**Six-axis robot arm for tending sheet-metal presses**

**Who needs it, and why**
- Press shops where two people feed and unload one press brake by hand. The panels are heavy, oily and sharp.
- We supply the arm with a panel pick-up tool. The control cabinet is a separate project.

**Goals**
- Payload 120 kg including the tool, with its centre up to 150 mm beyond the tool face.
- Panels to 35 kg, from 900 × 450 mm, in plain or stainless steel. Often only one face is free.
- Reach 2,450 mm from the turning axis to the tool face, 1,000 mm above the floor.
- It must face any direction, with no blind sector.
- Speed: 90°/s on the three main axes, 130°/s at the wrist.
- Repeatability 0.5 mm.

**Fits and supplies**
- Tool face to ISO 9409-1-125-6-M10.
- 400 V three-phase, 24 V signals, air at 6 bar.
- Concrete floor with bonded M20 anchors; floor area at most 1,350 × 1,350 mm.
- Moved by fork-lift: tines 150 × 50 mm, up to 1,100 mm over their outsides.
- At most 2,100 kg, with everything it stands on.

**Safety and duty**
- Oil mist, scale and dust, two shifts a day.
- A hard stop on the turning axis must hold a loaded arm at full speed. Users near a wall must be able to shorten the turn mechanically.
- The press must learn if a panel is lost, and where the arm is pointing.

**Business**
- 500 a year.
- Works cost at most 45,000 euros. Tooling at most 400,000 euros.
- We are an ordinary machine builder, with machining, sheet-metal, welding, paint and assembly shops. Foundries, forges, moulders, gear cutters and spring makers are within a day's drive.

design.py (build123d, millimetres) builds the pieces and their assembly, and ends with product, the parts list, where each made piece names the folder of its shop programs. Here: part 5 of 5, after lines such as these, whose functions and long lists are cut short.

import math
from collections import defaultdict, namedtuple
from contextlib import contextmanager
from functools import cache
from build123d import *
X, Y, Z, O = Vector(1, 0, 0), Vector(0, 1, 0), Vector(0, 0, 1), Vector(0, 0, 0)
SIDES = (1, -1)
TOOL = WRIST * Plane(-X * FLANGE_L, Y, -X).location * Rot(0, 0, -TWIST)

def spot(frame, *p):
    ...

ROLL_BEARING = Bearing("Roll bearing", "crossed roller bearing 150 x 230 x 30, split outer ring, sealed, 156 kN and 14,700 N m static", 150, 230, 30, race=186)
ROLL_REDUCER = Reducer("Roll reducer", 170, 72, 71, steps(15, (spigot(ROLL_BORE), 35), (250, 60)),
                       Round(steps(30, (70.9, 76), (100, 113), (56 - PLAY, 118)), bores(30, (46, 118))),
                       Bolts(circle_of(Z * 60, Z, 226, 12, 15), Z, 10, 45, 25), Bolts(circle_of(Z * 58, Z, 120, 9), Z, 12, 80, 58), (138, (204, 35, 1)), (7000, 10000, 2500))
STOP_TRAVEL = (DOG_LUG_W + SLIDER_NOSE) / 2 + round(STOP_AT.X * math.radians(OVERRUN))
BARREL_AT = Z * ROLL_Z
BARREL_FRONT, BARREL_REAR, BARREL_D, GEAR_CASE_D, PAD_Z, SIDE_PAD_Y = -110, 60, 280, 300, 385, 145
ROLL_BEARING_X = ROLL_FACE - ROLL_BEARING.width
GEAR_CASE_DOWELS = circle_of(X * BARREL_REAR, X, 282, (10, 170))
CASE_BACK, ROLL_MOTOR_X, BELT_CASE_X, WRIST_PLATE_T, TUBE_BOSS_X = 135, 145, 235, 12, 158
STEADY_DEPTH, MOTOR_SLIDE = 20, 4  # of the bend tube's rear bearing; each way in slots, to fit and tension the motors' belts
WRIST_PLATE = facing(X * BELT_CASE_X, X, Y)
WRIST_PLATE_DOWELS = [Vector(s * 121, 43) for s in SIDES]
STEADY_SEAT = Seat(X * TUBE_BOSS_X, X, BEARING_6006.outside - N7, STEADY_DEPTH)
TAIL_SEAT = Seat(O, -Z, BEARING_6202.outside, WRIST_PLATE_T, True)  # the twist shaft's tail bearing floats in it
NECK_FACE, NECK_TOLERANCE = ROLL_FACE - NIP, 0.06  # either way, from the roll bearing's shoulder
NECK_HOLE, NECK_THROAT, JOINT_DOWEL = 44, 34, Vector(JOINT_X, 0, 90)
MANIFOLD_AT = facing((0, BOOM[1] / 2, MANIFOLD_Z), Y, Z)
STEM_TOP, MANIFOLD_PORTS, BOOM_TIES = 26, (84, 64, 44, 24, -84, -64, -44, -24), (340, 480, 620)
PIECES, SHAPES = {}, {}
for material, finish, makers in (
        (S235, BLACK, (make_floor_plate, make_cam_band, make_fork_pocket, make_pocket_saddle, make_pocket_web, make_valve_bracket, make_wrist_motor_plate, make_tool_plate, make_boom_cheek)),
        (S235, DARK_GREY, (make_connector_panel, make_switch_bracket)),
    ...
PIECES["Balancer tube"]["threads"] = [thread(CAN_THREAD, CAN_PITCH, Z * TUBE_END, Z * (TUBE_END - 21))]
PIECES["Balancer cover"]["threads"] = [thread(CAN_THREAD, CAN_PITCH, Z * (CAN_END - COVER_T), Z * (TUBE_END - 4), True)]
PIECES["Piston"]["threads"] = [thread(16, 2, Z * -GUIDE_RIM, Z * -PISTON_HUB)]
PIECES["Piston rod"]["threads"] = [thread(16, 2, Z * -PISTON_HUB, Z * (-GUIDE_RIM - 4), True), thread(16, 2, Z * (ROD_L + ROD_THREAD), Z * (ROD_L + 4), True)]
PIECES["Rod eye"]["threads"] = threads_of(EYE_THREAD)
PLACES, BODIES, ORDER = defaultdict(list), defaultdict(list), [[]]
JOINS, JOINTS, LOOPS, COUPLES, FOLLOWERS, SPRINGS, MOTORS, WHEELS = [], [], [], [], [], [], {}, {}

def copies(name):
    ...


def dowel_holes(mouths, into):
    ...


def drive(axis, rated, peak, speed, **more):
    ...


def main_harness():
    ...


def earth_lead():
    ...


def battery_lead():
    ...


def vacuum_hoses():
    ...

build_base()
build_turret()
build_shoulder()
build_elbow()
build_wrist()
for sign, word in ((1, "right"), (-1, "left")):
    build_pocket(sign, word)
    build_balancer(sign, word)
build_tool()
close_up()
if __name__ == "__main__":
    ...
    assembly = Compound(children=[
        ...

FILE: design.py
        *copies("Crank"),  # Crank
        *copies("Hub pin"),  # Hub pin
        *copies("Bearing 6217 outer ring"),  # Bearing 6217 outer ring
        *copies("Bearing 6217 inner ring"),  # Bearing 6217 inner ring
        *copies("Shoulder reducer case"),  # Shoulder reducer case
        *copies("Shoulder reducer carrier"),  # Shoulder reducer carrier
        *copies("Shoulder reducer input"),  # Shoulder reducer input
        *copies("O ring 205"),  # O ring 205
        *copies("O ring 277"),  # O ring 277
        *copies("Screw M16x110"),  # Screw M16x110
        *copies("Motor plate"),  # Motor plate
        *copies("Screw M12x90"),  # Screw M12x90
        *copies("Elbow reducer case"),  # Elbow reducer case
        *copies("Elbow reducer carrier"),  # Elbow reducer carrier
        *copies("Elbow reducer input"),  # Elbow reducer input
        *copies("Elbow housing"),  # Elbow housing
        *copies("Elbow bearing outer ring"),  # Elbow bearing outer ring
        *copies("Elbow bearing inner ring"),  # Elbow bearing inner ring
        *copies("Lip seal 70x110"),  # Lip seal 70x110
        *copies("Trunnion"),  # Trunnion
        *copies("Trunnion shim"),  # Trunnion shim
        *copies("Screw M10x25"),  # Screw M10x25
        *copies("Roll reducer case"),  # Roll reducer case
        *copies("Roll reducer carrier"),  # Roll reducer carrier
        *copies("Roll reducer input"),  # Roll reducer input
        *copies("O ring 138"),  # O ring 138
        *copies("O ring 204"),  # O ring 204
        *copies("Screw M10x45"),  # Screw M10x45
        *copies("Lip seal 170x200"),  # Lip seal 170x200
        *copies("Roll bearing outer ring"),  # Roll bearing outer ring
        *copies("Roll bearing inner ring"),  # Roll bearing inner ring
        *copies("Bearing clamp"),  # Bearing clamp
        *copies("Screw M8x25"),  # Screw M8x25
        *copies("Forearm"),  # Forearm
        *copies("Bearing 6006 outer ring"),  # Bearing 6006 outer ring
        *copies("Bearing 6006 inner ring"),  # Bearing 6006 inner ring
        *copies("Centre pipe"),  # Centre pipe
        *copies("O ring 50"),  # O ring 50
        *copies("Screw M12x80"),  # Screw M12x80
        *copies("Roll wheel"),  # Roll wheel
        *copies("Screw M6x25"),  # Screw M6x25
        *copies("Dowel 8x20"),  # Dowel 8x20
        *copies("Gear case"),  # Gear case
        *copies("Wrist motor housing"),  # Wrist motor housing
        *copies("Wrist motor stator"),  # Wrist motor stator
        *copies("Wrist motor rotor"),  # Wrist motor rotor
        *copies("Wrist motor brake"),  # Wrist motor brake
        *copies("Wrist motor encoder"),  # Wrist motor encoder
        *copies("Wrist motor cap"),  # Wrist motor cap
        *copies("Key 6x6x32"),  # Key 6x6x32
        *copies("O ring 115"),  # O ring 115
        *copies("Roll pinion"),  # Roll pinion
        *copies("Screw M8x90"),  # Screw M8x90
        *copies("Lip seal 40x52"),  # Lip seal 40x52
        *copies("Link rod"),  # Link rod
        *copies("Link bearing outer ring"),  # Link bearing outer ring
        *copies("Link bearing inner ring"),  # Link bearing inner ring
        *copies("Lip seal 48x68"),  # Lip seal 48x68
        *copies("Link pin"),  # Link pin
        *copies("Bearing cap"),  # Bearing cap
        *copies("Shim 28x40"),  # Shim 28x40
        *copies("Screw M16x40"),  # Screw M16x40
        *copies("Wrist fork"),  # Wrist fork
        *copies("Dowel 10x24"),  # Dowel 10x24
        *copies("Nose sleeve"),  # Nose sleeve
        *copies("Sleeve shim"),  # Sleeve shim
        *copies("O ring 72"),  # O ring 72
        *copies("Bearing 6302 outer ring"),  # Bearing 6302 outer ring
        *copies("Bearing 6302 inner ring"),  # Bearing 6302 inner ring
        *copies("Twist shaft"),  # Twist shaft
        *copies("Key 5x5x18"),  # Key 5x5x18
        *copies("Mitre gear right bore 15"),  # Mitre gear right bore 15
        *copies("Gear spacer"),  # Gear spacer
        *copies("Thick washer M8"),  # Thick washer M8
        *copies("Screw M8x16"),  # Screw M8x16
        *copies("Nose lid"),  # Nose lid
        *copies("Screw M6x35"),  # Screw M6x35
        *copies("Bend tube"),  # Bend tube
        *copies("Needle bearing"),  # Needle bearing
        *copies("Tube seal"),  # Tube seal
        *copies("Quill"),  # Quill
        *copies("Circlip 55"),  # Circlip 55
        *copies("Lip seal 30x47"),  # Lip seal 30x47
        *copies("Key 8x5x18"),  # Key 8x5x18
        *copies("Mitre gear right bore 30"),  # Mitre gear right bore 30
        *copies("Wrist housing"),  # Wrist housing
        *copies("Dowel 6x20"),  # Dowel 6x20
        *copies("Lip seal 75x95"),  # Lip seal 75x95
        *copies("Bearing 6915 outer ring"),  # Bearing 6915 outer ring
        *copies("Bearing 6915 inner ring"),  # Bearing 6915 inner ring
        *copies("Twist reducer case"),  # Twist reducer case
        *copies("Twist reducer carrier"),  # Twist reducer carrier
        *copies("Twist reducer input"),  # Twist reducer input
        *copies("O ring 128"),  # O ring 128
        *copies("Bearing 6306 outer ring"),  # Bearing 6306 outer ring
        *copies("Bearing 6306 inner ring"),  # Bearing 6306 inner ring
        *copies("Shim 20x28"),  # Shim 20x28
        *copies("Key 6x6x18"),  # Key 6x6x18
        *copies("Mitre gear right bore 20"),  # Mitre gear right bore 20
        *copies("Sealing cap"),  # Sealing cap
        *copies("Screw M6x60"),  # Screw M6x60
        *copies("Tool flange"),  # Tool flange
        *copies("Screw M12x50"),  # Screw M12x50
        *copies("Wrist cap"),  # Wrist cap
        *copies("Bend reducer case"),  # Bend reducer case
        *copies("Bend reducer carrier"),  # Bend reducer carrier
        *copies("Bend reducer input"),  # Bend reducer input
        *copies("O ring 112"),  # O ring 112
        *copies("O ring 140"),  # O ring 140
        *copies("Screw M12x60"),  # Screw M12x60
        *copies("Input cover"),  # Input cover
        *copies("Plain pulley bore 20"),  # Plain pulley bore 20
        *copies("Set screw M5x8"),  # Set screw M5x8
        *copies("Cartridge"),  # Cartridge
        *copies("Lip seal 25x40"),  # Lip seal 25x40
        *copies("Cross shaft"),  # Cross shaft
        *copies("Bearing 6004 outer ring"),  # Bearing 6004 outer ring
        *copies("Bearing 6004 inner ring"),  # Bearing 6004 inner ring
        *copies("Circlip 42"),  # Circlip 42
        *copies("Mitre gear left bore 20"),  # Mitre gear left bore 20
        *copies("Pulley spacer"),  # Pulley spacer
        *copies("Flanged pulley bore 20"),  # Flanged pulley bore 20
        *copies("Belt 1020"),  # Belt 1020
        *copies("Idler plate"),  # Idler plate
        *copies("Idler stud"),  # Idler stud
        *copies("Idler roller"),  # Idler roller
        *copies("Bend cover"),  # Bend cover
        *copies("Screw M5x20"),  # Screw M5x20
        *copies("Belt 860"),  # Belt 860
        *copies("Twist cover"),  # Twist cover
        *copies("Screw M6x8"),  # Screw M6x8
        *copies("Washer M10"),  # Washer M10
        *copies("Flanged pulley bore 30"),  # Flanged pulley bore 30
        *copies("Belt 420"),  # Belt 420
        *copies("Flanged pulley bore 15"),  # Flanged pulley bore 15
        *copies("Bearing 6202 outer ring"),  # Bearing 6202 outer ring
        *copies("Bearing 6202 inner ring"),  # Bearing 6202 inner ring
        *copies("Wrist motor plate"),  # Wrist motor plate
        *copies("Square nut M8"),  # Square nut M8
        *copies("Plain pulley bore 22"),  # Plain pulley bore 22
        *copies("Belt lid"),  # Belt lid
        *copies("Screw M5x12"),  # Screw M5x12
        *copies("Pocket saddle"),  # Pocket saddle
        *copies("Pocket web"),  # Pocket web
        *copies("Fork pocket"),  # Fork pocket
        *copies("Screw M16x50"),  # Screw M16x50
        *copies("Balancer pin"),  # Balancer pin
        *copies("Balancer tube"),  # Balancer tube
        *copies("Balancer head"),  # Balancer head
        *copies("Balancer lug"),  # Balancer lug
        *copies("Bush"),  # Bush
        *copies("Piston"),  # Piston
        *copies("Piston rod"),  # Piston rod
        *copies("Spring pin 4x24"),  # Spring pin 4x24
        *copies("Spring guide"),  # Spring guide
        *copies("Outer spring"),  # Outer spring
        *copies("Inner spring"),  # Inner spring
        *copies("Balancer cover"),  # Balancer cover
        *copies("Rod eye"),  # Rod eye
        *copies("Tool plate"),  # Tool plate
        *copies("Boom cheek"),  # Boom cheek
        *copies("Screw M10x30"),  # Screw M10x30
        *copies("Boom"),  # Boom
        *copies("Cross bar"),  # Cross bar
        *copies("Cup rail"),  # Cup rail
        *copies("Screw M10x80"),  # Screw M10x80
        *copies("Nut M10"),  # Nut M10
        *copies("Manifold"),  # Manifold
        *copies("Screw M3x40"),  # Screw M3x40
        *copies("Cup stem"),  # Cup stem
        *copies("Suction cup"),  # Suction cup
        *copies("Sheet sensor"),  # Sheet sensor
        *copies("Nut M12"),  # Nut M12
        *copies("Valve bracket"),  # Valve bracket
        *copies("Valve unit"),  # Valve unit
        *copies("Conduit clip"),  # Conduit clip
        *copies("Screw M6x12"),  # Screw M6x12
        *copies("Connector panel"),  # Connector panel
        *copies("Panel socket"),  # Panel socket
        *copies("Screw M4x10"),  # Screw M4x10
        *copies("Air inlet"),  # Air inlet
        *copies("Cable gland"),  # Cable gland
        *copies("Nut M6"),  # Nut M6
        *copies("Battery plate"),  # Battery plate
        *copies("Battery case"),  # Battery case
        *copies("Battery cell"),  # Battery cell
        *copies("Battery lid"),  # Battery lid
        *copies("Standoff"),  # Standoff
        *copies("Screw M3x8"),  # Screw M3x8
        *copies("Battery board"),  # Battery board
        *copies("Screw M3x6"),  # Screw M3x6
    ])
    product = {
        "name": "Six-axis press-tending robot, 120 kg",
        "yearly": 500,
        "pieces": PIECES,
        "bodies": BODIES,
        "joins": JOINS,
        "joints": JOINTS,
        "loops": LOOPS,
        "couples": COUPLES,
        "followers": FOLLOWERS,
        "stops": [{"joint": "stop slider", "at": s * STOP_TRAVEL, "between": ["Stop slider-1", f"Crush tube-{k}"]} for k, s in enumerate(SIDES, 1)],
        "springs": SPRINGS,
        "order": ORDER[0],
        # datums: the joint face, the bore or neck on the forearm's axis, and a dowel hole
        "tolerances": {"Elbow housing": {"datums": [BARREL_AT + p for p in (Vector(BARREL_REAR, 0, BARREL_D / 2), O, GEAR_CASE_DOWELS[0] - X * 5)],
                                         "features": dowel_holes([BARREL_AT + p for p in GEAR_CASE_DOWELS], -X)},
                       "Gear case": {"datums": [Vector(BARREL_REAR, 0, BARREL_D / 2), STEADY_SEAT.at - X * STEADY_DEPTH / 2, GEAR_CASE_DOWELS[0] + X * 5],
                                     "features": dowel_holes(GEAR_CASE_DOWELS, X) + dowel_holes([spot(WRIST_PLATE, p) for p in WRIST_PLATE_DOWELS], -X)},
                       "Forearm": {"datums": [Vector(ROLL_BEARING_X, 0, ROLL_BEARING.d / 2 + 5), Vector(ROLL_BEARING_X + 5, 0, ROLL_BEARING.d / 2), JOINT_DOWEL + X * 5],
                                   "features": [{"at": Vector(NECK_FACE, 0, ROLL_REDUCER.hollow / 2 + 5), "place": NECK_TOLERANCE}]},
                       "Wrist motor plate": {"datums": [Y * TAIL_SEAT.d, Z * WRIST_PLATE_T / 2, WRIST_PLATE_DOWELS[0] + Z * 5], "features": dowel_holes(WRIST_PLATE_DOWELS, Z)}},
        # motor torque x ratio x 0.85, or the reducer's rating where that is less; speeds at 3,000 rpm, the twist's at 2,835
        "drives": [drive("waist", 2390, 6400, 100), drive("shoulder", 2230, 6000, 109), drive("elbow", 2430, 6500, 100),
                   drive("roll", 585, 1700, 208), drive("bend", 600, 1500, 148, **{"with": "roll"}), drive("twist", 410, 1000, 210, **{"with": "roll"})],  # twist turns with bend too
        "tools": [{"on": "Tool flange-1", "at": TOOL.position, "payload_kg": 120}],
        "harnesses": [main_harness(), earth_lead(), battery_lead(), *vacuum_hoses()],
        "stands": False,
        "mounted": ["Floor plate-1", *[f"Anchor stud-{k}" for k in range(1, 9)]],
        "show": [{"move": {"shoulder": -45, "elbow": -15, "bend": -12}, "seconds": 1.2},
                 {"move": {"waist": 100, "roll": -120, "bend": -53, "twist": -127}, "seconds": 1.8},
                 {"move": {"shoulder": 26, "elbow": 12, "bend": -80}, "seconds": 1.4},
                 {"move": {"shoulder": -20, "elbow": -25, "bend": -43}, "seconds": 1.0},
                 {"move": {"waist": 0, "shoulder": 0, "elbow": 0, "roll": 0, "bend": 0, "twist": 0}, "seconds": 1.8}],
        "spec": {"grams": 1_500_000 + 335_000 + 55_000,
                 "volts": 400, "mates": [["Tool flange-1", "PCD 125"]],
                 "loads": [{"on": "Tool flange-1", "newtons": 1180, "way": -Z, "at": TOOL.position}],
                 # 0.8 bar below the outside air
                 "flows": [{"of": "air", "bar": 0.8, "in": spot(TOOL * MANIFOLD_AT, 38, y, 20), "out": spot(TOOL * MANIFOLD_AT, Z * 53), "bore": 5} for y in MANIFOLD_PORTS]},
    }
